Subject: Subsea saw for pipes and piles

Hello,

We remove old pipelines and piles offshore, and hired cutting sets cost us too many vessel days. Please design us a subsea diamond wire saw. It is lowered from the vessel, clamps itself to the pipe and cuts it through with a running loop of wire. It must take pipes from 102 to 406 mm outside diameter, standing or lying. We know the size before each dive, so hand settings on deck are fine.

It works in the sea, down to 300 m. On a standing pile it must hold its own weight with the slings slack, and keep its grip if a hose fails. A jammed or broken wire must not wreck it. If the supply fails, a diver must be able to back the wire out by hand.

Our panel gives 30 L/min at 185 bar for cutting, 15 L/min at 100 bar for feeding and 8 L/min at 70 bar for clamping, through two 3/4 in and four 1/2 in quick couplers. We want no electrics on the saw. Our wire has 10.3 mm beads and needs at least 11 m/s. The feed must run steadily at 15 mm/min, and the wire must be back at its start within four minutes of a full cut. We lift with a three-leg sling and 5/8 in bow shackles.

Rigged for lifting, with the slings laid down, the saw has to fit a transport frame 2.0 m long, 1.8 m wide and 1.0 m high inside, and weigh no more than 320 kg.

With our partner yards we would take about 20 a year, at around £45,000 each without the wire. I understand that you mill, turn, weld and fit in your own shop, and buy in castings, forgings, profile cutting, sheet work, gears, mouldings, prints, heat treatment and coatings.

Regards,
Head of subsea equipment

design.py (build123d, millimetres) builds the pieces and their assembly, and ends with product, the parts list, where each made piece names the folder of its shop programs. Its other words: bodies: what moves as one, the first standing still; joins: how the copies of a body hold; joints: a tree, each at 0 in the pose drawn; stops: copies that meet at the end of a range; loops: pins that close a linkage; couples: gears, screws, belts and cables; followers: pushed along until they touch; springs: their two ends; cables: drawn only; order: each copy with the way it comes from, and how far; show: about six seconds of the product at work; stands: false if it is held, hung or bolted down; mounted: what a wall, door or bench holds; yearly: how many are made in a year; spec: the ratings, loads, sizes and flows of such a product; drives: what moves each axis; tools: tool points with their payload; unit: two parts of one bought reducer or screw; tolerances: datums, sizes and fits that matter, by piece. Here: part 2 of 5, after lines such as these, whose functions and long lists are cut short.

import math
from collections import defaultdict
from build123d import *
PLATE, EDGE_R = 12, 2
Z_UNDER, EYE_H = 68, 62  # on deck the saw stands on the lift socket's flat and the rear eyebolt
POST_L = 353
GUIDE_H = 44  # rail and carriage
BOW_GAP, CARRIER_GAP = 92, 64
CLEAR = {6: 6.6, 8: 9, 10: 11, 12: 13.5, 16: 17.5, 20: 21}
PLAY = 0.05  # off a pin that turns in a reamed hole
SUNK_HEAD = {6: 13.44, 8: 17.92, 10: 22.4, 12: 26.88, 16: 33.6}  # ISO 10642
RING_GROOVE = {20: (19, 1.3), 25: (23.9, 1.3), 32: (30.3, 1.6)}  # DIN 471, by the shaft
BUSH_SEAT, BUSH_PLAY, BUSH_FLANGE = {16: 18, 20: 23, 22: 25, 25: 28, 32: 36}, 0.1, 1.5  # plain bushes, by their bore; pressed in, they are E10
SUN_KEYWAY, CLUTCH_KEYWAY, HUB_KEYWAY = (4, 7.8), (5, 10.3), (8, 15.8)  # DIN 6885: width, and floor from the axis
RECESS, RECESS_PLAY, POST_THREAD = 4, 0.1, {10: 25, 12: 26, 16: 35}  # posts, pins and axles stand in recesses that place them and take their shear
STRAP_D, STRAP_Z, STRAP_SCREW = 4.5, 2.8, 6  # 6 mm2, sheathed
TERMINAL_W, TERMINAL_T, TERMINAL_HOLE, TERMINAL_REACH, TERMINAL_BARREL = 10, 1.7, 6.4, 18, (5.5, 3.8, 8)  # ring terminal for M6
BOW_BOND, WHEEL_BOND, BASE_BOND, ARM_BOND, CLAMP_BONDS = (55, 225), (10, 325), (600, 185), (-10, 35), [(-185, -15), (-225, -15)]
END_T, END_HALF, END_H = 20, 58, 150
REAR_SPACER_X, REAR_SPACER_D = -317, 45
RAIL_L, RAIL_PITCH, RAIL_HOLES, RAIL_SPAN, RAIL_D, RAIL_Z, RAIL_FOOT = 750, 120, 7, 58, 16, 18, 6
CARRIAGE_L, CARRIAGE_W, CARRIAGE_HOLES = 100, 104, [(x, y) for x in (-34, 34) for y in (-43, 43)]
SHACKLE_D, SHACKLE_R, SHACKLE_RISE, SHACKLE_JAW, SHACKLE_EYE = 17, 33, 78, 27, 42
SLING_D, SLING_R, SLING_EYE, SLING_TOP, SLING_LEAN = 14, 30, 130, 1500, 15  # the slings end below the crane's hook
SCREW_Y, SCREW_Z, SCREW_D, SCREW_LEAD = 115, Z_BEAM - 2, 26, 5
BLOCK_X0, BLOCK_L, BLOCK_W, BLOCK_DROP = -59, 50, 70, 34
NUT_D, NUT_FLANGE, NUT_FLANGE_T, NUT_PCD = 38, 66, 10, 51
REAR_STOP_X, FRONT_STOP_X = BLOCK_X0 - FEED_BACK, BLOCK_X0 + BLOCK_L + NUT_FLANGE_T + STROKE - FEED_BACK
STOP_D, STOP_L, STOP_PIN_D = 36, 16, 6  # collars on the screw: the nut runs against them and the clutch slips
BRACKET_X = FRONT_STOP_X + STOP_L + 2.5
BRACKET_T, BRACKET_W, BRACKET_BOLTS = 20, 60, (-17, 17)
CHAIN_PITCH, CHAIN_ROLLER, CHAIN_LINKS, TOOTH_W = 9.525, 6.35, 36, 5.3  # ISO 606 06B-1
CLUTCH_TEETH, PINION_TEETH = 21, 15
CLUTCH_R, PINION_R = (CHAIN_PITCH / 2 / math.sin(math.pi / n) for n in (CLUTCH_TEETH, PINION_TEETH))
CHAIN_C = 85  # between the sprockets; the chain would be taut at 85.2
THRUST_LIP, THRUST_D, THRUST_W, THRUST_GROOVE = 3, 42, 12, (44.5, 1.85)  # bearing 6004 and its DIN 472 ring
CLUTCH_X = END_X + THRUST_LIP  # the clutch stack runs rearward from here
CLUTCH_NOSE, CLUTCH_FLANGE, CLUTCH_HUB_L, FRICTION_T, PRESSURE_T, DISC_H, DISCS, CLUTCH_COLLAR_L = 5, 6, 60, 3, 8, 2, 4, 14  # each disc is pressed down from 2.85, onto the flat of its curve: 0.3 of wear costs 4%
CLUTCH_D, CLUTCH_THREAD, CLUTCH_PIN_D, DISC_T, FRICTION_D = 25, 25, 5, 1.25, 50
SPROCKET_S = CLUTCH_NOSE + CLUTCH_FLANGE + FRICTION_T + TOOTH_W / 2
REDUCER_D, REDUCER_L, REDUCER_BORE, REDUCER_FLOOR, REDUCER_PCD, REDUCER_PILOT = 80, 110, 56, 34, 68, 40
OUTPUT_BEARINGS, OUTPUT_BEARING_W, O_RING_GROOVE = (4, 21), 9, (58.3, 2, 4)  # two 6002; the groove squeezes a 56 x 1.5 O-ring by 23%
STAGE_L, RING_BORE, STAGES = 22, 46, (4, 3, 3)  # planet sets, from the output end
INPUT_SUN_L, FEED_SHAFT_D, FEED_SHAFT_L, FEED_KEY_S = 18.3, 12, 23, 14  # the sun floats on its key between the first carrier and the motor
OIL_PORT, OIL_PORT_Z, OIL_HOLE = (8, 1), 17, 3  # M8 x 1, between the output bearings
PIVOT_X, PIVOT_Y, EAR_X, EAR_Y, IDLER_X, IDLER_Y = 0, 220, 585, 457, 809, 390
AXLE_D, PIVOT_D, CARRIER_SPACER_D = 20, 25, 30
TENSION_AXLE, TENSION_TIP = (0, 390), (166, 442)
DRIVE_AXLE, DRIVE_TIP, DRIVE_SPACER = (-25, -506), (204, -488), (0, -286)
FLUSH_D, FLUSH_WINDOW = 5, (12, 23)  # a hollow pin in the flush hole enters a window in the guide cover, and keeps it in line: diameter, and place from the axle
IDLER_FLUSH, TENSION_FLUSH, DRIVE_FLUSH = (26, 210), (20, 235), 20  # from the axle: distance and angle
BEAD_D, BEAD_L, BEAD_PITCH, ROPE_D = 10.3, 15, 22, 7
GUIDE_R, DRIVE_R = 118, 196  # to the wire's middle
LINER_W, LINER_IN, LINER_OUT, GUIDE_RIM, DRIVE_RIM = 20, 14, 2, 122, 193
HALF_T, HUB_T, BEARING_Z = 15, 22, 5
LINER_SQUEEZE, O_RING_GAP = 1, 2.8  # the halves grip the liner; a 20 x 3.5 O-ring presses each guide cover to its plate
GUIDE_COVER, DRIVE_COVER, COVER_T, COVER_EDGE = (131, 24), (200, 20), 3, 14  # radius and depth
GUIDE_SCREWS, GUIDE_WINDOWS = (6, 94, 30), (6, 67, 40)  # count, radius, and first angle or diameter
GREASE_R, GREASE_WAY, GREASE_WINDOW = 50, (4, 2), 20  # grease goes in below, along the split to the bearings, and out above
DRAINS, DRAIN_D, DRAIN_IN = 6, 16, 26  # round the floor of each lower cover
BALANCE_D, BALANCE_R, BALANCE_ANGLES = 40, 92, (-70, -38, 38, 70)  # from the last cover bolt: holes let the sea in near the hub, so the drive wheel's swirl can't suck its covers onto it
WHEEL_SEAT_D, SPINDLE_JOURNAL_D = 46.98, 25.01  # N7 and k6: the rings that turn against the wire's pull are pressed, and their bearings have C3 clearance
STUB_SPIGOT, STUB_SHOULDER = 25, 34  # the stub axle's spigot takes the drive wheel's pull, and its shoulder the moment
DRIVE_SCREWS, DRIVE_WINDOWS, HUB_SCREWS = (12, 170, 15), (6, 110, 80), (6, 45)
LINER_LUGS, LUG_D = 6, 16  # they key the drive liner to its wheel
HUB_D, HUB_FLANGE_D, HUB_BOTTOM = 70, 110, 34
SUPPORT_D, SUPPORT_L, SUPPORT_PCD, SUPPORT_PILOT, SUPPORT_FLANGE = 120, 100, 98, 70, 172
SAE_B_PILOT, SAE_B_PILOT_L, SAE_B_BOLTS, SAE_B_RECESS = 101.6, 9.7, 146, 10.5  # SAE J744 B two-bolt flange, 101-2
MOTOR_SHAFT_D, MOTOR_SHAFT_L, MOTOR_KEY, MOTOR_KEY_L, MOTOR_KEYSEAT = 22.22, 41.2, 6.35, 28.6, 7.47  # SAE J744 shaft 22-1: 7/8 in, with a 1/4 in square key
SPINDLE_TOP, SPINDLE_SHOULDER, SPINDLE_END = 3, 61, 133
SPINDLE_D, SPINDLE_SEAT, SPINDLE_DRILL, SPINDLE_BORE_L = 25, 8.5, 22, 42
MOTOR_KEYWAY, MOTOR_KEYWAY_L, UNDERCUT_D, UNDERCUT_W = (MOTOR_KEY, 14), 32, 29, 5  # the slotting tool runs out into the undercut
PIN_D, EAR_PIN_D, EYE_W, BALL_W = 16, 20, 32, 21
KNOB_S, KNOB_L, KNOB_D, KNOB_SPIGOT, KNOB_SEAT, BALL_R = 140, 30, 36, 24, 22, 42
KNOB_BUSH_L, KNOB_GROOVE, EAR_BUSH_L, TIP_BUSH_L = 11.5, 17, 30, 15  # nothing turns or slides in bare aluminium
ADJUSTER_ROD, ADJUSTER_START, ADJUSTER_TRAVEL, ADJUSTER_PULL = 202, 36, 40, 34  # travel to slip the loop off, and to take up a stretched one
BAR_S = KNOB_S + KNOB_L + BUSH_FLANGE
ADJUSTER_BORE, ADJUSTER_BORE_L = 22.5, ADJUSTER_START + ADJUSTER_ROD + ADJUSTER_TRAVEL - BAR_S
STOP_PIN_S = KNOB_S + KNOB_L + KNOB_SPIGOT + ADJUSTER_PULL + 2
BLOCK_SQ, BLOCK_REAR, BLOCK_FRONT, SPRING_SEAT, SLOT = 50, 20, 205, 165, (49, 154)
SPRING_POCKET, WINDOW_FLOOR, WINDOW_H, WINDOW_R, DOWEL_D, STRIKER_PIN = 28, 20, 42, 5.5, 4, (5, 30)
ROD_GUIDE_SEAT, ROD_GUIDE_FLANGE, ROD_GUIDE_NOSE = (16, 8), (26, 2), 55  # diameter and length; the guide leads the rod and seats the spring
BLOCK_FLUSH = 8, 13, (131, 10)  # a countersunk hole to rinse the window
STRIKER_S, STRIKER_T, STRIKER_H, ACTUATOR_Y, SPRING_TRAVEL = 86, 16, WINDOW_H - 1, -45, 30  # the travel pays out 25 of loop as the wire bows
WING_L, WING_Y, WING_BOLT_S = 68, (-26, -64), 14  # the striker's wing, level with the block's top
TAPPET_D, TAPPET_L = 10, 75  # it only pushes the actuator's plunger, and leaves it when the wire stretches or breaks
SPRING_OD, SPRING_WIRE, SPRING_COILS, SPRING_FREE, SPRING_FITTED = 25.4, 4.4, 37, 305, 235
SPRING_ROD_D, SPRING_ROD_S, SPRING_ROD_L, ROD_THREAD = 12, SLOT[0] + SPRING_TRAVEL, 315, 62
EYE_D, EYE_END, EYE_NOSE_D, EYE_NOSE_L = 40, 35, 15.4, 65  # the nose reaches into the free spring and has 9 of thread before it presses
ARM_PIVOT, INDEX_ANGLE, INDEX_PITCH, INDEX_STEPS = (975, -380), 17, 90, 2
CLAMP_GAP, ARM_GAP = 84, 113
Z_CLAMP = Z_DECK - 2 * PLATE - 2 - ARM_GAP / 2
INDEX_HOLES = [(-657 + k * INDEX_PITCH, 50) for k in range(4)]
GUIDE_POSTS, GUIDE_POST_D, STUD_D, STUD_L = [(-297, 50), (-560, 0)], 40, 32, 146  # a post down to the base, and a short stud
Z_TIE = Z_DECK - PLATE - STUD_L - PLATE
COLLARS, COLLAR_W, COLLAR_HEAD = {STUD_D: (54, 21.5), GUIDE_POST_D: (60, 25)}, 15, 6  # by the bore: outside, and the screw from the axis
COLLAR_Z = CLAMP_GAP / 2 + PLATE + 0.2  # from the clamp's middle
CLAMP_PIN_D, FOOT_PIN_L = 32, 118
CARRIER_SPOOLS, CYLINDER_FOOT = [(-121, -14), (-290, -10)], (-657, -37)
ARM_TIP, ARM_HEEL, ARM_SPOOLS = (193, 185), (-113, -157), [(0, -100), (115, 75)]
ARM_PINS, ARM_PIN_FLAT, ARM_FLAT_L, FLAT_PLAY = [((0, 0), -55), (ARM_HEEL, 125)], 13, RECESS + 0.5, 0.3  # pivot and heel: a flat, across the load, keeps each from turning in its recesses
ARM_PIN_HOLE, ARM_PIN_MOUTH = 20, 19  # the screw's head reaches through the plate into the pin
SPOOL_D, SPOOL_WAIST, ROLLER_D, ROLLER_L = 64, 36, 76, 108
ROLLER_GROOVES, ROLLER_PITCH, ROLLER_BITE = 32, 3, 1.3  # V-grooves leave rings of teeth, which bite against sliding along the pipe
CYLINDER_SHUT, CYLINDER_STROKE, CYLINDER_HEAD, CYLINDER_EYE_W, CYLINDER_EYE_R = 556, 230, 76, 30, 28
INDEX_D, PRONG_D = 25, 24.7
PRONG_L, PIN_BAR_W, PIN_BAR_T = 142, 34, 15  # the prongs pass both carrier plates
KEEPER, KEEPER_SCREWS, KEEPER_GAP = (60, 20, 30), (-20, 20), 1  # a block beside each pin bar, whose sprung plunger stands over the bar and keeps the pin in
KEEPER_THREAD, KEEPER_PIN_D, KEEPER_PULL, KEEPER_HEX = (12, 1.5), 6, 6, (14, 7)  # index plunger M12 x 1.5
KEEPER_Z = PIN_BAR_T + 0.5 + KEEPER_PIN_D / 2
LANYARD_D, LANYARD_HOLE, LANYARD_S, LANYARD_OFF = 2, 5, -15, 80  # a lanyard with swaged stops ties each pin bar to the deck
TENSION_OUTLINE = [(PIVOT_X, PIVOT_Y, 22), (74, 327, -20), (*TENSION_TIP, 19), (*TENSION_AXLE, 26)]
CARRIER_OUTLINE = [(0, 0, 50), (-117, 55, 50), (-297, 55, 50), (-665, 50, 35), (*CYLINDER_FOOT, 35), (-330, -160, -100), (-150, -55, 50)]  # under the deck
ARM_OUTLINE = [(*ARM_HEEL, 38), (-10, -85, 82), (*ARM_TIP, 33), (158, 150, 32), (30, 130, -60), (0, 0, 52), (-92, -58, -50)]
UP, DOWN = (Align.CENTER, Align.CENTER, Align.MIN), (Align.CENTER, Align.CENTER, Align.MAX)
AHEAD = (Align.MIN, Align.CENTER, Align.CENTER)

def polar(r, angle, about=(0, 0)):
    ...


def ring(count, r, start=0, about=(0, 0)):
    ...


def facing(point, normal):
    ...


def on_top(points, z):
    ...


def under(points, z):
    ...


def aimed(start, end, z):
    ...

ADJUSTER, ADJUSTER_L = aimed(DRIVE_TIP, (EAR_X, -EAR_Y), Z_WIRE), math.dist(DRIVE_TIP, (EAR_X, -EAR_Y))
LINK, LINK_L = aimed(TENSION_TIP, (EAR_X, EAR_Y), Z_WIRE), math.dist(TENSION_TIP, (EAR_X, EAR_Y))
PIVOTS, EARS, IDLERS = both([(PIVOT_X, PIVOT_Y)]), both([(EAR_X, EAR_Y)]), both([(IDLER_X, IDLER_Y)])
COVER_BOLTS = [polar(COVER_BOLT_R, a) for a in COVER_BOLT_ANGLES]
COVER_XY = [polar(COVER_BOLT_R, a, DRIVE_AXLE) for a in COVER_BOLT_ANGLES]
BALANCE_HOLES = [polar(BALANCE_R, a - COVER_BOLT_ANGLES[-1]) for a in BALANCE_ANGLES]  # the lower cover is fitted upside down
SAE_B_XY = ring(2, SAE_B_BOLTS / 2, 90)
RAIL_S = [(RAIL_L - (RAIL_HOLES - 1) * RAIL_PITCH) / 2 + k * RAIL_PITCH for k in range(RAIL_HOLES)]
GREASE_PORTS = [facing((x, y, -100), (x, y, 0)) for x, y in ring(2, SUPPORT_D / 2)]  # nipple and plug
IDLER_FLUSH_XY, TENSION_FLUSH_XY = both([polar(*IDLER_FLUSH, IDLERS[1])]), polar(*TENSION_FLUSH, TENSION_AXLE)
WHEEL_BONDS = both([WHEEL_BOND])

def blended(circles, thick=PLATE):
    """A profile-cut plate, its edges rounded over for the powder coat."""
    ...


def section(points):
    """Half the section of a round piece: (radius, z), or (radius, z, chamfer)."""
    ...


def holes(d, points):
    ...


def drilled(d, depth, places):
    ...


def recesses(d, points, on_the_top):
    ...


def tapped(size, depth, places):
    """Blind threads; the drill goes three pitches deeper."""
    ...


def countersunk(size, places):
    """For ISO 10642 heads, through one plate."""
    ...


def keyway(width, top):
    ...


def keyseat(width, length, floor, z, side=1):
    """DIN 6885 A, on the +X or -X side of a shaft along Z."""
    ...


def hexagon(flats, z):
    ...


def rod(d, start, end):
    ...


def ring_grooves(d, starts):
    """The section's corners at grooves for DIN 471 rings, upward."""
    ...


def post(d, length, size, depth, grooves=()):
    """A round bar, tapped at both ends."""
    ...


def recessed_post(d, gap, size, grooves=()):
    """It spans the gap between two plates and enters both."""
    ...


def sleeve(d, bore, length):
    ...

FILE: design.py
def tension_plate(lower):
    with BuildPart() as plate:
        blended(TENSION_OUTLINE)
        holes(BUSH_SEAT[25], [PIVOTS[1]])
        holes(CLEAR[12], [TENSION_AXLE])
        holes(CLEAR[10], [TENSION_TIP])
        recesses(AXLE_D, [TENSION_AXLE], lower)
        recesses(PIN_D, [TENSION_TIP], lower)
        if lower:
            holes(STRAP_SCREW, [WHEEL_BONDS[1]])
        else:
            holes(FLUSH_D, [TENSION_FLUSH_XY])
    return plate.part


def make_tension_plate():
    return tension_plate(True)


def make_upper_tension_plate():
    return tension_plate(False)


def drive_plate(lower):
    lobe = [(*DRIVE_AXLE, 68), (-111, -541, -20), (*COVER_XY[2], 24), (-54, -596, -20), (*DRIVE_AXLE, 68)] if lower else [(-106, -541, -20), (*COVER_XY[2], 24), (-52, -600, -20)]
    with BuildPart() as plate:
        blended([(PIVOT_X, -PIVOT_Y, 22), *lobe, (*DRIVE_TIP, 20), (78, -430, -22)])
        holes(BUSH_SEAT[25], [PIVOTS[0]])
        holes(CLEAR[12], [DRIVE_SPACER])
        holes(CLEAR[10], [DRIVE_TIP])
        holes(CLEAR[8], COVER_XY)
        recesses(CARRIER_SPACER_D, [DRIVE_SPACER], lower)
        recesses(PIN_D, [DRIVE_TIP], lower)
        if lower:
            holes(SUPPORT_PILOT, [DRIVE_AXLE])
            holes(STRAP_SCREW, [WHEEL_BONDS[0]])
            countersunk(10, on_top(ring(4, SUPPORT_PCD / 2, 45, DRIVE_AXLE), PLATE))
        else:
            holes(CLEAR[12], [DRIVE_AXLE])
            recesses(STUB_SPIGOT, [DRIVE_AXLE], False)
            holes(FLUSH_D, ring(2, DRIVE_FLUSH, 0, DRIVE_AXLE))
    return plate.part


def make_upper_drive_plate():
    return drive_plate(False)


def make_lower_drive_plate():
    return drive_plate(True)


def make_guide_half():
    seat, rim, top, bore = GUIDE_R - LINER_IN, GUIDE_RIM, BEARING_Z + 14, WHEEL_SEAT_D / 2
    with BuildPart() as half:
        revolve(section([(bore, 0, 0.5), (seat, 0, 1), (seat, LINER_W / 2), (rim, LINER_W / 2, 0.5), (rim, HALF_T, 1), (40, HALF_T), (34, HUB_T), (20, HUB_T), (20, top), (bore, top),
                         (bore, BEARING_Z), (24.75, BEARING_Z), (24.75, BEARING_Z - 1.85), (bore, BEARING_Z - 1.85)]), Axis.Z)  # bearing 6204 and its DIN 472 ring
        holes(GUIDE_WINDOWS[2], ring(*GUIDE_WINDOWS[:2]))
        holes(CLEAR[6], ring(*GUIDE_SCREWS))
        holes(6, [(0, GREASE_R)])
        Box(GREASE_WAY[0], GREASE_R, GREASE_WAY[1], align=(Align.CENTER, Align.MIN, Align.MIN), mode=Mode.SUBTRACT)
    return half.part


def make_drive_half():
    seat, rim = DRIVE_R - LINER_IN, DRIVE_RIM
    with BuildPart() as half:
        revolve(section([(HUB_D / 2, 0), (seat, 0), (seat, LINER_W / 2), (rim, LINER_W / 2), (rim, HALF_T), (HUB_D / 2, HALF_T)]), Axis.Z)
        holes(DRIVE_WINDOWS[2], ring(*DRIVE_WINDOWS[:2]))
        holes(CLEAR[8], ring(*HUB_SCREWS))
        drilled(LUG_D, LINER_W / 2, under(ring(LINER_LUGS, seat), 0))
        holes(CLEAR[6], ring(*DRIVE_SCREWS))
    return half.part


def liner(r, lugs=0):
    with BuildPart() as part:
        with BuildSketch(Plane.XZ):
            with Locations((r - LINER_IN, 0)):
                Rectangle(LINER_IN + LINER_OUT, LINER_W + LINER_SQUEEZE, align=(Align.MIN, Align.CENTER))
            with Locations((r + 5.15, 0)):
                SlotCenterToCenter(10, BEAD_D + 0.3, mode=Mode.SUBTRACT)
        revolve(axis=Axis.Z)
        if lugs:
            with PolarLocations(r - LINER_IN, lugs):
                Cylinder(LUG_D / 2 - PLAY, LINER_W + LINER_SQUEEZE)
    return part.part


def make_guide_liner():
    return liner(GUIDE_R)


def make_drive_liner():
    return liner(DRIVE_R, LINER_LUGS)


def dish(r, depth, edge, top, bottom):
    """Half the section of a cover's outside, or of its mould: 3 degrees of draft."""
    with BuildSketch(Plane.XZ) as sketch:
        slope = math.tan(math.radians(3))
        Polygon((0, bottom), (r - slope * (bottom + depth), bottom), (r - slope * (top + depth), top), (0, top), align=None)
        fillet(sketch.vertices().group_by(Axis.Y)[-1].sort_by(Axis.X)[-1], edge)
    return sketch.sketch


def cover(r, depth, hole, *patterns):
    """Each pattern is a diameter and its places."""
    with BuildPart() as part:
        revolve(dish(r, depth, COVER_EDGE, 0, -depth), Axis.Z)
        revolve(dish(r - COVER_T, depth, COVER_EDGE - COVER_T, -COVER_T, -depth - 1), Axis.Z, mode=Mode.SUBTRACT)
        Hole(hole / 2)
        for pattern in patterns:
            holes(*pattern)
    return part.part


def make_guide_cover():
    return cover(*GUIDE_COVER, AXLE_D + 0.5, (FLUSH_WINDOW[0], [(FLUSH_WINDOW[1], 0)]))


def make_lower_guide_cover():
    return cover(*GUIDE_COVER, AXLE_D + 0.5, (DRAIN_D, ring(DRAINS, GUIDE_COVER[0] - DRAIN_IN)), (GREASE_WINDOW, ring(DRAINS, GREASE_R, 90)))


def make_upper_drive_cover():
    return cover(*DRIVE_COVER, 2 * DRIVE_FLUSH + FLUSH_D + 3, (CLEAR[8], COVER_BOLTS))


def make_lower_drive_cover():
    return cover(*DRIVE_COVER, HUB_FLANGE_D + 10, (CLEAR[8], [(x, -y) for x, y in COVER_BOLTS]), (DRAIN_D, ring(DRAINS, DRIVE_COVER[0] - DRAIN_IN, 30)), (BALANCE_D, BALANCE_HOLES))


def guide_axle(gap):
    middle = gap / 2 + RECESS
    return recessed_post(AXLE_D, gap, 12, [middle - BEARING_Z, middle + BEARING_Z - 1.3])


def make_drive_hub():
    r, flange, bore = HUB_D / 2 - PLAY / 2, HALF_T + PLATE, WHEEL_SEAT_D / 2
    with BuildPart() as hub:
        revolve(section([(12.5, -HUB_BOTTOM, 0.5), (25, -HUB_BOTTOM, 0.5), (25, -flange), (HUB_FLANGE_D / 2, -flange, 0.5), (HUB_FLANGE_D / 2, -HALF_T, 0.5), (r, -HALF_T), (r, HUB_T, 1),
                         (bore, HUB_T, 0.5), (bore, 18.85), (24.75, 18.85), (24.75, 17), (bore, 17), (bore, 3), (20, 3), (20, -2), (12.5, -2)]), Axis.Z)  # bearing 6204 and its DIN 472 ring
        Box(2 * HUB_KEYWAY[1], HUB_KEYWAY[0], 2 * HUB_BOTTOM + 2, mode=Mode.SUBTRACT)  # two keyways
        holes(8, ring(*HUB_SCREWS, 30))
    return hub.part


def make_stub_axle():
    top, shoulder, spigot = CARRIER_GAP / 2, STUB_SHOULDER / 2, (STUB_SPIGOT + RECESS_PLAY - PLAY) / 2
    end = top + RECESS - 0.2
    with BuildPart() as axle:
        revolve(section([(0, -0.5), (10, -0.5, 0.5), (10, 1.7), (9.5, 1.7), (9.5, 3), (10, 3), (10, 17), (14, 17), (14, 23), (shoulder, 26), (shoulder, top),
                         (spigot, top), (spigot, end, 0.5), (0, end)]), Axis.Z)
        tapped(12, POST_THREAD[12], [Pos(0, 0, end)])
    return axle.part


def make_spindle():
    r, bore, undercut, floor = SPINDLE_D / 2, MOTOR_SHAFT_D / 2, MOTOR_KEYWAY_L - SPINDLE_END, SPINDLE_BORE_L - SPINDLE_END
    journal, groove = SPINDLE_JOURNAL_D / 2, 15 - SPINDLE_SHOULDER  # bearing 6205 and its DIN 471 ring
    with BuildPart() as spindle:
        revolve(section([(0, -SPINDLE_TOP), (r, -SPINDLE_TOP, 0.5), *ring_grooves(SPINDLE_D, [groove])[:0:-1], (journal, groove), (journal, -SPINDLE_SHOULDER), (16, -SPINDLE_SHOULDER), (16, -SPINDLE_SHOULDER - 6), (21, -SPINDLE_SHOULDER - 6, 1),
                         (21, -SPINDLE_END, 1), (bore, -SPINDLE_END, 0.5), (bore, undercut), (UNDERCUT_D / 2, undercut), (UNDERCUT_D / 2, undercut + UNDERCUT_W),
                         (SPINDLE_DRILL / 2, undercut + UNDERCUT_W), (SPINDLE_DRILL / 2, floor), (0, floor)]), Axis.Z)
        for side in (-1, 1):
            keyseat(HUB_KEYWAY[0], 28, SPINDLE_SEAT, -19, side)
        with Locations((MOTOR_KEYWAY[1] / 2, 0, -SPINDLE_END)):
            Box(*MOTOR_KEYWAY[::-1], MOTOR_KEYWAY_L, align=UP, mode=Mode.SUBTRACT)
    return spindle.part


def make_bearing_support():
    top = -CARRIER_GAP / 2 - PLATE
    foot, r, pilot = top - SUPPORT_L, SUPPORT_D / 2, SUPPORT_PILOT / 2 - PLAY
    seat = 15 - SPINDLE_SHOULDER  # bearing 6205 and its DIN 472 ring
    with BuildPart() as support:
        revolve(section([(26, top + 8, 0.5), (pilot, top + 8, 1), (pilot, top), (r, top, 1), (r, foot + 20), (SUPPORT_FLANGE / 2, foot + 20, 1), (SUPPORT_FLANGE / 2, foot, 1),
                         (SAE_B_PILOT / 2, foot, 0.5), (SAE_B_PILOT / 2, foot + SAE_B_RECESS), (40, foot + SAE_B_RECESS), (40, -SPINDLE_SHOULDER - 14), (22.5, -SPINDLE_SHOULDER - 14),
                         (22.5, -SPINDLE_SHOULDER), (26, -SPINDLE_SHOULDER), (26, seat), (27.5, seat), (27.5, seat + 2.15), (26, seat + 2.15)]), Axis.Z)
        tapped(10, 22, on_top(ring(4, SUPPORT_PCD / 2, 45), top))
        drilled(12, 20, under(SAE_B_XY, foot))
        drilled(6, r - 39, GREASE_PORTS)
    return support.part


def make_adjuster_bar():
    length = ADJUSTER_L - BAR_S
    with BuildPart() as bar:
        Box(round(length) + 17, EYE_W, EYE_W, align=AHEAD)
        holes(BUSH_SEAT[EAR_PIN_D], [(length, 0)])
        drilled(ADJUSTER_BORE, ADJUSTER_BORE_L, [facing((0, 0, 0), (-1, 0, 0))])
        drilled(BUSH_SEAT[KNOB_SEAT], KNOB_BUSH_L - 1, [facing((0, 0, 0), (-1, 0, 0))])
        drilled(5, 7, under([(KNOB_GROOVE - BUSH_FLANGE, 0)], -EYE_W / 2))
    return bar.part


def make_adjuster_rod():
    with BuildPart() as part:
        revolve(section([(0, 0), (8, 0, 1.5), (8, -ADJUSTER_ROD, 1.5), (0, -ADJUSTER_ROD)]), Axis.Z)
        drilled(DOWEL_D, 20, [facing((10, 0, ADJUSTER_START - STOP_PIN_S), (1, 0, 0))])
    return part.part


def make_knob_hub():
    r, groove = KNOB_SEAT / 2 - PLAY / 2, KNOB_L + KNOB_GROOVE
    with BuildPart() as hub:
        revolve(section([(8, 0), (KNOB_D / 2, 0, 3), (KNOB_D / 2, KNOB_L, 1), (r, KNOB_L), (r, groove - 2.7), (9.5, groove - 2.7), (9.5, groove + 2.7), (r, groove + 2.7),
                         (r, KNOB_L + KNOB_SPIGOT, 0.5), (8, KNOB_L + KNOB_SPIGOT)]), Axis.Z)
        drilled(8, KNOB_D / 2 - 5, [facing((x, y, KNOB_L / 2), (x, y, 0)) for x, y in ring(4, KNOB_D / 2)])
    return hub.part


def make_spring_block():
    front = facing((BLOCK_FRONT, 0, 0), (1, 0, 0))
    with BuildPart() as block:
        with Locations((-BLOCK_REAR, 0)):
            Box(BLOCK_REAR + BLOCK_FRONT, BLOCK_SQ, BLOCK_SQ, align=AHEAD)
        with BuildSketch(Plane.XZ.offset(-WINDOW_FLOOR)):  # the striker's window
            with Locations((sum(SLOT) / 2, 0)):
                RectangleRounded(SLOT[1] - SLOT[0], WINDOW_H, WINDOW_R)
        extrude(amount=BLOCK_SQ, mode=Mode.SUBTRACT)
        holes(BUSH_SEAT[PIN_D], [(0, 0)])
        drilled(ROD_GUIDE_SEAT[0], BLOCK_FRONT - SLOT[1], [front])
        drilled(SPRING_POCKET, BLOCK_FRONT - SPRING_SEAT + ROD_GUIDE_FLANGE[1], [front])
        with Locations((*BLOCK_FLUSH[2], BLOCK_SQ / 2)):
            CounterSinkHole(BLOCK_FLUSH[0] / 2, BLOCK_FLUSH[1] / 2, 8, 90)
        drilled(8, 6, under([(STRIKER_S + STRIKER_T / 2, 0)], -BLOCK_SQ / 2))  # way in for the striker's pin
        tapped(6, 14, [facing((42, -BLOCK_SQ / 2, z), (0, -1, 0)) for z in (-16, 16)])
    return block.part


def make_rod_guide():
    """Along Z from the spring's seat; its spigot is pressed into the block."""
    bore, seat, flange, nose = (SPRING_ROD_D + BUSH_PLAY) / 2, (ROD_GUIDE_SEAT[0] + 0.03) / 2, ROD_GUIDE_FLANGE[0] / 2, EYE_NOSE_D / 2
    back, end = -ROD_GUIDE_FLANGE[1], -ROD_GUIDE_FLANGE[1] - ROD_GUIDE_SEAT[1]
    with BuildPart() as guide:
        revolve(section([(bore, end, 0.5), (seat, end, 0.5), (seat, back), (flange, back), (flange, 0), (nose, 0), (nose, ROD_GUIDE_NOSE, 0.8), (bore, ROD_GUIDE_NOSE, 0.5)]), Axis.Z)
    return guide.part


def make_striker():
    inner, outer, top = *WING_Y, BLOCK_SQ / 2
    with BuildPart() as striker:
        with BuildSketch(Plane.XY.offset(-STRIKER_H / 2)) as outline:
            Polygon((0, 14), (0, outer), (WING_L, outer), (WING_L, inner), (STRIKER_T, inner), (STRIKER_T, 14), align=None)
            fillet(outline.vertices().sort_by_distance((STRIKER_T, inner, 0))[0], 5.5)
        extrude(amount=STRIKER_H / 2 + top)
        with Locations((0, inner, STRIKER_H / 2)):  # the tongue goes into the window
            Box(WING_L, BLOCK_SQ, top, align=Align.MIN, mode=Mode.SUBTRACT)
        drilled(SPRING_ROD_D, STRIKER_T, [facing((0, 0, 0), (-1, 0, 0))])
        drilled(TAPPET_D + 0.1, WING_L, [facing((0, ACTUATOR_Y, 0), (-1, 0, 0))])
        holes(STRIKER_PIN[0], [(STRIKER_T / 2, 0)])
        drilled(8, top, on_top([(WING_BOLT_S, ACTUATOR_Y)], top))
    return striker.part


def make_spring_rod():
    r = SPRING_ROD_D / 2
    with BuildPart() as part:
        revolve(section([(0, 0), (r, 0, 1), (r, SPRING_ROD_L, 1), (0, SPRING_ROD_L)]), Axis.Z)
        drilled(STRIKER_PIN[0], 2 * SPRING_ROD_D, [facing((SPRING_ROD_D, 0, STRIKER_S + STRIKER_T / 2 - SPRING_ROD_S), (1, 0, 0))])
    return part.part


def make_spring_eye():
    """Along Z from the spring's seat; a spanner on its flats winds the spring down."""
    r, nose = EYE_D / 2, EYE_NOSE_D / 2
    with BuildPart() as eye:
        revolve(section([(0, -EYE_NOSE_L), (nose, -EYE_NOSE_L, 0.5), (nose, 0), (r, 0, 1), (r, EYE_END, 2), (0, EYE_END)]), Axis.Z)
        Box(EYE_W, 2 * EYE_D, 4 * EYE_NOSE_L, mode=Mode.INTERSECT)
        drilled(EAR_PIN_D, EYE_W, [facing((EYE_W / 2, 0, LINK_L - SPRING_SEAT - SPRING_FITTED), (1, 0, 0))])
        tapped(SPRING_ROD_D, ROD_THREAD, under([(0, 0)], -EYE_NOSE_L))
    return eye.part


def make_die_spring():
    with BuildPart() as spring:
        Cylinder(SPRING_OD / 2, SPRING_FITTED, align=UP)
        Hole(SPRING_OD / 2 - SPRING_WIRE)
    return spring.part


# ---------------------------------------------------------------- clamp

def make_clamp_carrier_plate():
    travel = INDEX_STEPS * INDEX_PITCH
    with BuildPart() as plate:
        blended(CARRIER_OUTLINE)
        with BuildSketch():
            for (x, y), d in zip(GUIDE_POSTS, (GUIDE_POST_D, STUD_D)):
                with Locations((x + travel / 2, y)):
                    SlotCenterToCenter(travel, d + 0.4)
        extrude(amount=PLATE, mode=Mode.SUBTRACT)
        holes(BUSH_SEAT[32], [(0, 0)])
        holes(CLAMP_PIN_D, [CYLINDER_FOOT])
        holes(INDEX_D, INDEX_HOLES)
        holes(CLEAR[12], CARRIER_SPOOLS)
        holes(STRAP_SCREW, CLAMP_BONDS)
    return plate.part


def arm_plate(lower):
    pins = [point for point, _ in ARM_PINS]
    with BuildPart() as plate:
        blended(ARM_OUTLINE)
        holes(CLEAR[16], [ARM_TIP])
        holes(ARM_PIN_HOLE, pins)
        holes(STRAP_SCREW, [ARM_BOND])
        countersunk(16, under(pins + ARM_SPOOLS, 0) if lower else on_top(pins + ARM_SPOOLS, PLATE))
        recesses(CLAMP_PIN_D, [ARM_TIP], lower)
        with BuildSketch(*(Pos(*point, PLATE - RECESS if lower else 0) * Rot(0, 0, angle) for point, angle in ARM_PINS)) as recess:
            Circle((CLAMP_PIN_D + RECESS_PLAY) / 2)
            split(bisect_by=Plane.YZ.offset(ARM_PIN_FLAT + FLAT_PLAY), keep=Keep.BOTTOM)
            fillet(recess.vertices().group_by(Axis.X)[-1], 2.5)
        extrude(amount=RECESS, mode=Mode.SUBTRACT)
    return plate.part


def make_right_arm_plate():
    return arm_plate(False)


def make_left_arm_plate():
    return arm_plate(True)


def spool(length, size, depth):
    r, waist = SPOOL_D / 2, SPOOL_WAIST / 2
    with BuildPart() as part:
        revolve(section([(0, 0), (r, 0, 0.5), (r, 6), (waist, 38), (waist, length - 38), (r, length - 6), (r, length, 0.5), (0, length)]), Axis.Z)
        tapped(size, depth, [Pos(0, 0, length), Rot(180, 0, 0)])
    return part.part


def make_roller():
    r, bore, bite = ROLLER_D / 2, BUSH_SEAT[32] / 2, ROLLER_BITE
    middles = [ROLLER_L / 2 + (k - (ROLLER_GROOVES - 1) / 2) * ROLLER_PITCH for k in range(ROLLER_GROOVES)]
    grooves = [p for z in middles for p in ((r, z - bite), (r - bite, z), (r, z + bite))]
    with BuildPart() as roller:
        revolve(section([(bore, 0, 0.5), (r, 0, 3), *grooves, (r, ROLLER_L, 3), (bore, ROLLER_L, 0.5)]), Axis.Z)
    return roller.part


def make_pin_bar():
    with BuildPart() as bar:
        with BuildSketch():
            SlotCenterToCenter(INDEX_PITCH, PIN_BAR_W)
        extrude(amount=PIN_BAR_T)
        holes(CLEAR[10], ring(2, INDEX_PITCH / 2))
        drilled(LANYARD_HOLE, PIN_BAR_W, [facing((LANYARD_S, PIN_BAR_W / 2, PIN_BAR_T / 2), (0, 1, 0))])
    return bar.part


def make_prong():
    r = PRONG_D / 2
    with BuildPart() as prong:
        revolve(section([(0, -PRONG_L), (r, -PRONG_L, 3), (r, 0, 0.5), (0, 0)]), Axis.Z)
        tapped(10, 20, [Pos(0, 0, 0)])
    return prong.part


def make_keeper_block():
    with BuildPart() as block:
        Box(*KEEPER, align=UP)
        drilled(KEEPER_THREAD[0], KEEPER[1], [facing((0, KEEPER[1] / 2, KEEPER_Z), (0, 1, 0))])
        tapped(10, 17, under([(x, 0) for x in KEEPER_SCREWS], 0))
    return block.part


# ---------------------------------------------------------------- posts, pins and sleeves

def make_rear_spacer():
    return post(REAR_SPACER_D, POST_L, 12, 24)


def make_guide_post():
    return recessed_post(GUIDE_POST_D, POST_L, 16)


def make_guide_stud():
    """A ring under the lower collar carries the clamp's tail."""
    return recessed_post(STUD_D, STUD_L, 16, [Z_CLAMP - COLLAR_Z - COLLAR_W - RING_GROOVE[STUD_D][1] - (Z_TIE + PLATE - RECESS)])


def make_bow_spacer():
    return post(25, BOW_GAP, 10, 22)


def make_pivot_post():
    return recessed_post(PIVOT_D - PLAY, BOW_GAP, 12)


def make_carrier_spacer():
    return recessed_post(CARRIER_SPACER_D, CARRIER_GAP, 12)


def make_ear_pin():
    return recessed_post(EAR_PIN_D - PLAY, BOW_GAP, 10)


def make_tip_pin():
    return recessed_post(PIN_D - PLAY, CARRIER_GAP, 10)


def make_idler_axle():
    return guide_axle(BOW_GAP)


def make_tension_axle():
    return guide_axle(CARRIER_GAP)


def make_arm_pin():
    ends = [Pos(0, 0, ARM_GAP + 2 * RECESS), Rot(180, 0, 0)]
    with BuildPart() as pin:
        add(recessed_post(CLAMP_PIN_D - PLAY, ARM_GAP, 16))
        with Locations(*ends):
            Cone(8, ARM_PIN_MOUTH / 2, ARM_PIN_MOUTH / 2 - 8, align=DOWN, mode=Mode.SUBTRACT)
            with Locations((ARM_PIN_FLAT, 0)):
                Box(CLAMP_PIN_D, CLAMP_PIN_D, ARM_FLAT_L, align=(Align.MIN, Align.CENTER, Align.MAX), mode=Mode.SUBTRACT)
    return pin.part


def make_foot_pin():
    """It passes both carrier plates, and drops out when a ring is taken off."""
    d, half = CLAMP_PIN_D - PLAY, FOOT_PIN_L / 2
    with BuildPart() as pin:
        revolve(section([(0, -half), (d / 2, -half, 1), *ring_grooves(d, [-COLLAR_Z - RING_GROOVE[32][1], COLLAR_Z]), (d / 2, half, 1), (0, half)]), Axis.Z)
    return pin.part


def make_roller_axle():
    return sleeve(CLAMP_PIN_D - PLAY, CLEAR[16], ARM_GAP + 2 * RECESS)


def make_arm_spool():
    return spool(ARM_GAP, 16, 27)


def make_carrier_spool():
    return spool(CLAMP_GAP, 12, 24)


def make_axle_sleeve():
    return sleeve(28, 20.2, CARRIER_GAP / 2 - COVER_T - O_RING_GAP - BEARING_Z - 14)


def make_cover_block():
    return sleeve(40, 20.2, (BOW_GAP - CARRIER_GAP) / 2)


def make_hub_sleeve():
    return sleeve(32, 25.2, SPINDLE_SHOULDER - 15 - 1.2 - HUB_BOTTOM)


def make_bearing_spacer():
    """Its groove and holes lead the oil from the ports to the bearings."""
    bore, r, length = 13.5, 15.9, OUTPUT_BEARINGS[1] - OUTPUT_BEARINGS[0] - OUTPUT_BEARING_W
    with BuildPart() as spacer:
        revolve(section([(bore, 0, 0.3), (r, 0, 0.3), (r, 2), (r - 1, 2), (r - 1, length - 2), (r, length - 2), (r, length, 0.3), (bore, length, 0.3)]), Axis.Z)
        drilled(OIL_HOLE, 2 * r, [facing((r, 0, length / 2), (1, 0, 0))])
    return spacer.part


def make_ear_sleeve():
    return sleeve(28, EAR_PIN_D + 0.2, (BOW_GAP - EYE_W) / 2 - 0.2)


def make_rod_end_sleeve():
    return sleeve(20, 16.2, (CARRIER_GAP - BALL_W) / 2)


def make_block_sleeve():
    return sleeve(28, 16.2, (CARRIER_GAP - BLOCK_SQ) / 2 - 0.2)


def make_heel_sleeve():
    return sleeve(45, CLAMP_PIN_D + 0.2, (ARM_GAP - CYLINDER_EYE_W) / 2 - 0.2)


def make_foot_sleeve():
    return sleeve(45, CLAMP_PIN_D + 0.2, (CLAMP_GAP - CYLINDER_EYE_W) / 2 - 0.2)

# ---------------------------------------------------------------- bought parts

HEX = {6: (10, 4), 8: (13, 5.3), 10: (16, 6.4), 12: (18, 7.5), 16: (24, 10), 20: (30, 12.5), 24: (36, 15)}  # ISO 4017: across flats, head height
FLANGED = {8: (13, 8.1, 18, 1.2), 10: (15, 9.2, 22.3, 1.5), 12: (16, 11.5, 26.6, 1.8), 16: (21, 14.4, 35, 2.4)}  # DIN 6921: across flats, head height, flange and its edge
LOCK_NUT = {6: (5.2, 7), 8: (6.8, 9.2), 10: (8.4, 11.4), 12: (10.8, 14.4), 16: (14.8, 19.6), 20: (18, 24)}  # ISO 7040: hexagon, overall
CAP = {6: (10, 5), 8: (13, 6), 10: (16, 8)}  # ISO 4762: head, key
WASHER = {10: (20, 10.5, 2), 12: (24, 13, 2.5), 16: (30, 17, 3)}  # ISO 7089
SUNK_KEY = {6: 4, 8: 5, 10: 6, 12: 8, 16: 10}


def hex_head(flats, height):
    extrude(hexagon(flats, 0), amount=height)
    revolve(section([(0, 0), (flats, 0), (flats, height - 0.29 * flats), (flats / 2, height), (0, height)]), Axis.Z, mode=Mode.INTERSECT)


def make_bolt(d, length):
    with BuildPart() as bolt:
        hex_head(*HEX[d])
        Cylinder(d / 2, length, align=DOWN)
    return bolt.part


def make_flange_bolt(d, length):
    flats, height, flange, edge = FLANGED[d]
    with BuildPart() as bolt:
        hex_head(flats, height)
        revolve(section([(0, -length), (d / 2, -length), (d / 2, 0), (flange / 2, 0), (flange / 2, edge), (0, edge + 0.22 * flange)]), Axis.Z)
    return bolt.part


def make_cap_screw(d, length, low=False):
    """ISO 4762, or DIN 7984 with its low head."""
    head, key = (0.6 * d, 0.7 * d) if low else (d, CAP[d][1])
    with BuildPart() as screw:
        revolve(section([(0, -length), (d / 2, -length), (d / 2, 0), (CAP[d][0] / 2, 0), (CAP[d][0] / 2, head, d / 12), (0, head)]), Axis.Z)
        extrude(hexagon(key, 0.45 * head), amount=d, mode=Mode.SUBTRACT)
    return screw.part


def make_sunk_screw(d, length):
    with BuildPart() as screw:
        revolve(section([(0, -length), (d / 2, -length), (d / 2, (d - SUNK_HEAD[d]) / 2), (SUNK_HEAD[d] / 2, 0), (0, 0)]), Axis.Z)
        extrude(hexagon(SUNK_KEY[d], -0.44 * d), amount=d, mode=Mode.SUBTRACT)
    return screw.part


def make_set_screw(d, length):
    with BuildPart() as screw:
        Cylinder(d / 2, length, align=DOWN)
        extrude(hexagon(d / 2, -0.4 * length), amount=d, mode=Mode.SUBTRACT)
    return screw.part


def make_lock_nut(d):
    with BuildPart() as nut:
        hex_head(HEX[d][0], LOCK_NUT[d][0])
        Cylinder(0.46 * HEX[d][0], LOCK_NUT[d][1], align=UP)
        Hole(d / 2)
    return nut.part


def make_thin_nut(d):
    with BuildPart() as nut:
        hex_head(HEX[d][0], d / 2)
        Hole(d / 2)
    return nut.part


def make_tube(d, bore, length):
    with BuildPart() as tube:
        Cylinder(d / 2, length, align=UP)
        if bore:
            Hole(bore / 2)
    return tube.part


def make_spring_pin(length):
    """ISO 13337, as it sits in its hole."""
    r = FLUSH_D / 2
    with BuildPart() as pin:
        revolve(section([(r - 0.5, -length), (r, -length, 0.3), (r, 0, 0.3), (r - 0.5, 0)]), Axis.Z)
        Box(FLUSH_D, 0.6, 2 * length, align=AHEAD, mode=Mode.SUBTRACT)
    return pin.part


def make_ring_terminal():
    d, bore, length = TERMINAL_BARREL
    with BuildPart() as terminal:
        Cylinder(TERMINAL_W / 2, TERMINAL_T, align=UP)
        Box(TERMINAL_REACH - length + 1, d, TERMINAL_T, align=(Align.MIN, Align.CENTER, Align.MIN))
        rod(d, (TERMINAL_REACH - length, 0, STRAP_Z), (TERMINAL_REACH, 0, STRAP_Z))
        Hole(TERMINAL_HOLE / 2)
        drilled(bore, length - 1, [facing((TERMINAL_REACH, 0, STRAP_Z), (1, 0, 0))])
    return terminal.part


def make_o_ring(bore, cord):
    with BuildPart() as o_ring:
        Torus((bore + cord) / 2, cord / 2)
    return o_ring.part


def make_shaft_seal():
    """15 x 26 x 7; the main lip faces the oil at +Z, which stands 0.3 bar over the sea, and a second lip keeps grit off it."""
    with BuildPart() as seal:
        revolve(section([(12.6, 0), (13, 0.7), (13, 6.3), (12.6, 7), (11.5, 7), (11.5, 2), (9.6, 2), (9.6, 6.6), (9.1, 6.6), (7.5, 5), (8.7, 2), (7.55, 0.5), (7.55, 0)]), Axis.Z)
    return seal.part


def make_inner_ring(bore, d, width):
    land = bore / 2 + 0.16 * (d - bore)
    with BuildPart() as race:
        revolve(section([(bore / 2, 0, 0.6), (land, 0), (land, width), (bore / 2, width, 0.6)]), Axis.Z)
    return race.part


def make_outer_ring(bore, d, width):
    land = bore / 2 + 0.16 * (d - bore) + 0.3
    with BuildPart() as race:
        revolve(section([(land, 0), (d / 2, 0, 0.6), (d / 2, width, 0.6), (land, width)]), Axis.Z)
    return race.part


def make_circlip(groove, free_edge, thick):
    """DIN 471 or 472, sprung into its groove."""
    middle, width = (groove + free_edge) / 4, abs(groove - free_edge) / 2
    with BuildPart() as clip:
        Cylinder(middle + width / 2, thick, align=UP)
        Hole(middle - width / 2)
        with Locations((0, -middle)):
            Box(groove / 8, 3 * width, 3 * thick, mode=Mode.SUBTRACT)
        holes(width / 2, [polar(middle, a) for a in (257, 283)])
    return clip.part


def make_key(width, height, length):
    with BuildPart() as key:
        with BuildSketch(Plane((0, 0, 0), x_dir=(0, 0, 1), z_dir=(1, 0, 0))):
            SlotOverall(length, width)
        extrude(amount=height)
    return key.part


def make_square_key():
    with BuildPart() as key:
        Box(MOTOR_KEY, MOTOR_KEY, MOTOR_KEY_L, align=AHEAD)
    return key.part


def make_sleeve_bush(bore, length):
    return sleeve(BUSH_SEAT[bore], bore + BUSH_PLAY, length)


def make_bush(bore, length, flange, thick=BUSH_FLANGE):
    r, d = (bore + BUSH_PLAY) / 2, BUSH_SEAT[bore]
    with BuildPart() as bush:
        revolve(section([(r, thick - length), (d / 2, thick - length, 0.6), (d / 2, 0), (flange / 2, 0), (flange / 2, thick), (r, thick)]), Axis.Z)
    return bush.part


def make_shaft_collar(bore):
    outside, screw = COLLARS[bore]
    with BuildPart() as collar:
        Cylinder(outside / 2, COLLAR_W, align=UP)
        Hole(bore / 2)
        with Locations((screw, 0)):
            Box(14, 1.6, 40, mode=Mode.SUBTRACT)
        for d, end in ((10.5, COLLAR_HEAD), (CLEAR[6], 0), (6, -30)):
            drilled(d, 30 - end, [facing((screw, 30, COLLAR_W / 2), (0, 1, 0))])
    return collar.part


def make_keeper_body():
    """The hexagon seats on z = 0."""
    r = KEEPER_THREAD[0] / 2
    with BuildPart() as body:
        revolve(section([(0, -KEEPER[1]), (r, -KEEPER[1], 0.9), (r, 0), (0, 0)]), Axis.Z)
        extrude(hexagon(KEEPER_HEX[0], 0), amount=KEEPER_HEX[1])
        Hole(KEEPER_PIN_D / 2 + 0.03)
    return body.part


def make_keeper_pin():
    r, tip, knob = KEEPER_PIN_D / 2, -KEEPER[1] - KEEPER_PULL, KEEPER_HEX[1] + 0.3
    with BuildPart() as pin:
        revolve(section([(0, tip), (r, tip, 0.5), (r, knob), (7.5, knob), (7.5, knob + 8), (12.5, knob + 14), (12.5, knob + 24, 5), (0, knob + 24)]), Axis.Z)
    return pin.part


def make_disc_spring():
    with BuildPart() as disc:
        revolve(section([(25, 0), (25, DISC_T), (12.7, DISC_H), (12.7, DISC_H - DISC_T)]), Axis.Z)
    return disc.part


def make_eyebolt():
    with BuildPart() as bolt:
        with Locations(Pos(0, 0, EYE_H - 31.5) * Rot(90, 0, 0)):
            Torus(24.5, 7)
        Cone(17.5, 13, 11, align=UP)
        with Locations((0, 0, -36)):
            Box(70, 70, 36, align=UP, mode=Mode.SUBTRACT)
        Cylinder(8, 36, align=DOWN)
    return bolt.part


def make_shackle():
    leg = (SHACKLE_JAW + SHACKLE_D) / 2 + 1
    with BuildPart() as shackle:
        with BuildLine(Plane.XZ) as path:
            Line((-leg, 14), (-leg, 38))
            ThreePointArc(polar(SHACKLE_R, 206, (0, SHACKLE_RISE)), (0, SHACKLE_RISE + SHACKLE_R), polar(SHACKLE_R, -26, (0, SHACKLE_RISE)))
            Spline((-leg, 38), polar(SHACKLE_R, 206, (0, SHACKLE_RISE)), tangents=[(0, 1), polar(1, 116)])
            Spline((leg, 38), polar(SHACKLE_R, -26, (0, SHACKLE_RISE)), tangents=[(0, 1), polar(1, 64)])
            Line((leg, 38), (leg, 14))
        with BuildSketch(Plane.XY.offset(14)):
            with Locations((-leg, 0)):
                Circle(SHACKLE_D / 2)
        sweep(path=path.wire())
        for side in (-1, 1):
            rod(SHACKLE_EYE, (side * SHACKLE_JAW / 2, 0, 0), (side * (SHACKLE_JAW / 2 + SHACKLE_D + 2), 0, 0))
        drilled(CLEAR[20], 100, [facing((50, 0, 0), (1, 0, 0))])
    return shackle.part


def make_sling(length):
    """The pressed eye and the first length of rope; z = 0 is the inside of the eye."""
    r, centre = SLING_D / 2, SLING_R - SLING_D / 2
    with BuildPart() as sling:
        with BuildLine(Plane.YZ) as path:
            low = [polar(SLING_R, a, (0, centre)) for a in (172, 270, 8)]
            ThreePointArc(*low)
            for start, side in ((low[0], -1), (low[2], 1)):
                Line(start, polar(SLING_EYE + 14, 90 + 8 * side, start))
        with BuildSketch(Plane(path.wire() @ 0, z_dir=path.wire() % 0)):
            Circle(r)
        sweep(path=path.wire())
        top = centre + SLING_EYE
        revolve(section([(0, top), (18, top, 1), (18, top + 65), (11, top + 110), (r, top + 110), (r, length + r), (0, length + r)]), Axis.Z)
        split(bisect_by=Plane(Pos(0, 0, length) * Rot(-SLING_LEAN, 0, 0)), keep=Keep.BOTTOM)
    return sling.part


def make_rail():
    with BuildPart() as rail:
        with BuildSketch(Plane.YZ):
            Rectangle(RAIL_SPAN + 4, RAIL_FOOT, align=(Align.CENTER, Align.MIN))
            with Locations((-RAIL_SPAN / 2 + 1, 8), (RAIL_SPAN / 2 - 1, 8)):
                Rectangle(6, 8)
            with Locations((-RAIL_SPAN / 2, RAIL_Z), (RAIL_SPAN / 2, RAIL_Z)):
                Circle(RAIL_D / 2)
        extrude(amount=RAIL_L)
        countersunk(8, on_top([(s, 0) for s in RAIL_S], RAIL_FOOT))
    return rail.part


def make_carriage(free=0):
    """A floating carriage lets its rail lie `free` to either side."""
    with BuildPart() as carriage:
        with BuildSketch(Plane.YZ):
            with Locations((0, (GUIDE_H + 8) / 2)):
                RectangleRounded(CARRIAGE_W, GUIDE_H - 8, 2)
            with Locations((-RAIL_SPAN / 2, RAIL_Z), (RAIL_SPAN / 2, RAIL_Z)):
                if free:
                    SlotCenterToCenter(2 * free, RAIL_D + 2 * PLAY, mode=Mode.SUBTRACT)
                else:
                    Circle(RAIL_D / 2 + PLAY, mode=Mode.SUBTRACT)
            with Locations((0, 8)):
                Rectangle(RAIL_SPAN + 6 + 2 * free, 16, mode=Mode.SUBTRACT)
        extrude(amount=CARRIAGE_L / 2, both=True)
        drilled(8, 17, on_top(CARRIAGE_HOLES, GUIDE_H))
    return carriage.part


SCREW_TAIL, SCREW_KEY_S = 96, 21
WRENCH_SQUARE, WRENCH_D, WRENCH_L = 10, 13, 12  # for a diver's wrench; its corners pass through the M16 nut


def make_feed_screw():
    """Along Z from the thrust bearing's rear face; its ends come machined."""
    r, rear, front, end = SCREW_D / 2, REAR_STOP_X - CLUTCH_X, FRONT_STOP_X - CLUTCH_X, BRACKET_X + BRACKET_T + 1 - CLUTCH_X
    with BuildPart() as screw:
        revolve(section([(0, -SCREW_TAIL), (WRENCH_D / 2, -SCREW_TAIL, 0.5), (WRENCH_D / 2, WRENCH_L - SCREW_TAIL), (8, WRENCH_L - SCREW_TAIL, 1.2), (8, 0.5),
                         (10, 0.5), (10, rear), (r, rear, 0.5), (r, front, 0.5), (10, front), (10, end, 1), (0, end)]), Axis.Z)
        drilled(STOP_PIN_D, 22, [facing((11, 0, front + STOP_L / 2), (1, 0, 0))])
        keyseat(5, 20, 5, -SCREW_KEY_S)
        with BuildSketch(Plane.XY.offset(-SCREW_TAIL)):
            Circle(WRENCH_D)
            Rectangle(WRENCH_SQUARE, WRENCH_SQUARE, mode=Mode.SUBTRACT)
        extrude(amount=WRENCH_L, mode=Mode.SUBTRACT)
    return screw.part


def make_feed_nut():
    with BuildPart() as nut:
        Cylinder(NUT_D / 2, BLOCK_L, align=DOWN)
        Cylinder(NUT_FLANGE / 2, NUT_FLANGE_T, align=UP)
        Hole(SCREW_D / 2 + PLAY)
        holes(7, ring(4, NUT_PCD / 2))
    return nut.part


def teeth(count, r):
    """An ISO 606 sprocket's rim, about z = 0."""
    seat, tip = CHAIN_ROLLER / 2 + 0.05, r + 0.2 * CHAIN_PITCH
    Cylinder(tip, TOOTH_W)
    with BuildSketch() as gaps:
        with PolarLocations(r, count):
            Circle(seat)
            Polygon((-1.2, -seat + 0.25), (3, -seat - 1.3), (3, seat + 1.3), (-1.2, seat - 0.25), align=None)
    extrude(gaps.sketch, amount=TOOTH_W, both=True, mode=Mode.SUBTRACT)


def make_clutch_sprocket():
    with BuildPart() as sprocket:
        teeth(CLUTCH_TEETH, CLUTCH_R)
        Hole(CLUTCH_D / 2 + 0.1)
    return sprocket.part


def make_pinion():
    with BuildPart() as sprocket:
        teeth(PINION_TEETH, PINION_R)
        Cylinder(17, 25 - TOOTH_W / 2, align=UP)
        Hole(7.5)
        keyway(5, 9.8)
        drilled(5, 11, [facing((0, 17, 12.5), (0, 1, 0))])
    return sprocket.part


CHAIN_SLANT = math.degrees(math.asin((CLUTCH_R - PINION_R) / CHAIN_C))
CHAIN_RUN = CHAIN_C * math.cos(math.radians(CHAIN_SLANT)) / CHAIN_PITCH
PINION_PHASE = 90 - CHAIN_SLANT - (math.ceil(CHAIN_RUN) - CHAIN_RUN) * 360 / PINION_TEETH


def make_chain():
    """Round the clutch sprocket at the origin and the pinion at x = CHAIN_C."""
    wrap, pins = PINION_TEETH * (0.5 - CHAIN_SLANT / 180), []
    for s in range(CHAIN_LINKS):
        if s < CHAIN_RUN:
            pins.append(polar(s * CHAIN_PITCH, -CHAIN_SLANT, polar(CLUTCH_R, 90 - CHAIN_SLANT)))
        elif s < CHAIN_RUN + wrap:
            pins.append(polar(PINION_R, 90 - CHAIN_SLANT - (s - CHAIN_RUN) * 360 / PINION_TEETH, (CHAIN_C, 0)))
        elif s < 2 * CHAIN_RUN + wrap:
            pins.append(polar((s - CHAIN_RUN - wrap) * CHAIN_PITCH, 180 + CHAIN_SLANT, polar(PINION_R, CHAIN_SLANT - 90, (CHAIN_C, 0))))
        else:
            pins.append(polar(CLUTCH_R, 90 - CHAIN_SLANT + (CHAIN_LINKS - s) * 360 / CLUTCH_TEETH))
    links = [aimed(p, q, 0) * Pos(CHAIN_PITCH / 2, 0) for p, q in zip(pins, pins[1:] + pins[:1])]
    with BuildPart() as chain:
        with Locations(*pins):
            Cylinder(CHAIN_ROLLER / 2, 5.72)
            Cylinder(1.64, 13)
        for places, z, thick in ((links[0::2], 2.86, 1.4), (links[1::2], 4.32, 1.05)):
            for side in (-1, 1):
                with BuildSketch(Plane.XY.offset(side * z)):
                    with Locations(*places):
                        SlotCenterToCenter(CHAIN_PITCH, 8.2)
                extrude(amount=side * thick)
    return chain.part


def make_planet_ring():
    return make_tube(REDUCER_BORE - PLAY, RING_BORE, len(STAGES) * STAGE_L)


def sun_d(stage):
    return RING_BORE / (STAGES[stage] - 1)


PINION_S = SPROCKET_S - THRUST_LIP + END_T + REDUCER_FLOOR  # from the output carrier to the pinion's teeth


def make_planet_stage(stage):
    """A carrier with its three planets at their pitch circles, and below it the next sun or the output shaft."""
    planet = (RING_BORE - sun_d(stage)) / 2
    with BuildPart() as carrier:
        with Locations((0, 0, 0.2)):
            Cylinder(RING_BORE / 2 - PLAY, 7.8, align=UP)
        with Locations(*on_top(ring(3, (RING_BORE - planet) / 2), 8)):
            Cylinder(planet / 2 - 0.1, STAGE_L - 8, align=UP)
        if stage:
            rod(sun_d(stage - 1), (0, 0, 1), (0, 0, 8.2 - STAGE_L))
        else:
            rod(15, (0, 0, 1), (0, 0, -PINION_S - 24))
            keyseat(5, 20, 4.5, -PINION_S - 10)
    return carrier.part


def make_input_sun():
    with BuildPart() as sun:
        add(sleeve(sun_d(2), FEED_SHAFT_D + 0.03, INPUT_SUN_L))
        keyway(*SUN_KEYWAY)
    return sun.part


def make_compensator():
    """Its sprung diaphragm, open to the sea at the far end, presses on the reducer's oil."""
    with BuildPart() as compensator:
        revolve(section([(0, -9), (4, -9), (4, 7), (16, 7, 2), (16, 57, 2), (0, 57)]), Axis.Z)
        extrude(hexagon(13, 2), amount=5)
        drilled(4, 20, under([(0, 0)], -9) + on_top([(0, 0)], 57))
    return compensator.part


def make_charge_coupling():
    """The oil gun's hose screws on in place of the cap; the check valve holds the charge."""
    with BuildPart() as coupling:
        revolve(section([(0, -9), (4, -9), (4, 9), (8, 9), (8, 14), (10, 14, 0.5), (10, 36, 1.5), (0, 36)]), Axis.Z)
        extrude(hexagon(17, 2), amount=8)
        drilled(3, 20, under([(0, 0)], -9))
    return coupling.part


def elbow(at, out, turn, d, reach):
    """A 90 degree port fitting: it stands along `out`, and its nose points along `turn`."""
    corner = Vector(at) + Vector(out) * reach
    with BuildSketch(facing(at, out)) as nut:
        RegularPolygon(0.7 * d, 6, major_radius=False)
    extrude(nut.sketch, amount=0.4 * d)
    rod(d, Vector(at) - Vector(out) * 3, corner + Vector(out) * (0.55 * d))
    rod(0.9 * d, corner, corner + Vector(turn) * (1.3 * d))
    with BuildSketch(facing(corner + Vector(turn) * (0.8 * d), turn)) as swivel:
        RegularPolygon(0.62 * d, 6, major_radius=False)
    extrude(swivel.sketch, amount=0.7 * d)


def nipple(at, out, d):
    """A straight port fitting, 1.2 d long."""
    rod(0.9 * d, Vector(at) - Vector(out) * 3, Vector(at) + Vector(out) * (1.2 * d))
    with BuildSketch(facing(Vector(at) + Vector(out) * (0.5 * d), out)) as swivel:
        RegularPolygon(0.58 * d, 6, major_radius=False)
    extrude(swivel.sketch, amount=0.6 * d)


FEED_MOTOR_L, FEED_PORTS, SMALL_PORT = 96, (-14, 14), 18


def make_feed_motor():
    with BuildPart() as motor:
        revolve(section([(6.05, -5), (REDUCER_BORE / 2, -5), (REDUCER_BORE / 2, 0), (REDUCER_D / 2, 0), (REDUCER_D / 2, 8), (28, 8), (28, FEED_MOTOR_L, 3), (0, FEED_MOTOR_L), (0, 60),
                         (20.05, 60), (20.05, 40), (6.05, 40)]), Axis.Z)
        holes(CLEAR[6], ring(4, REDUCER_PCD / 2, 45))
        for y in FEED_PORTS:
            nipple((0, y, FEED_MOTOR_L), (0, 0, 1), SMALL_PORT)
    return motor.part
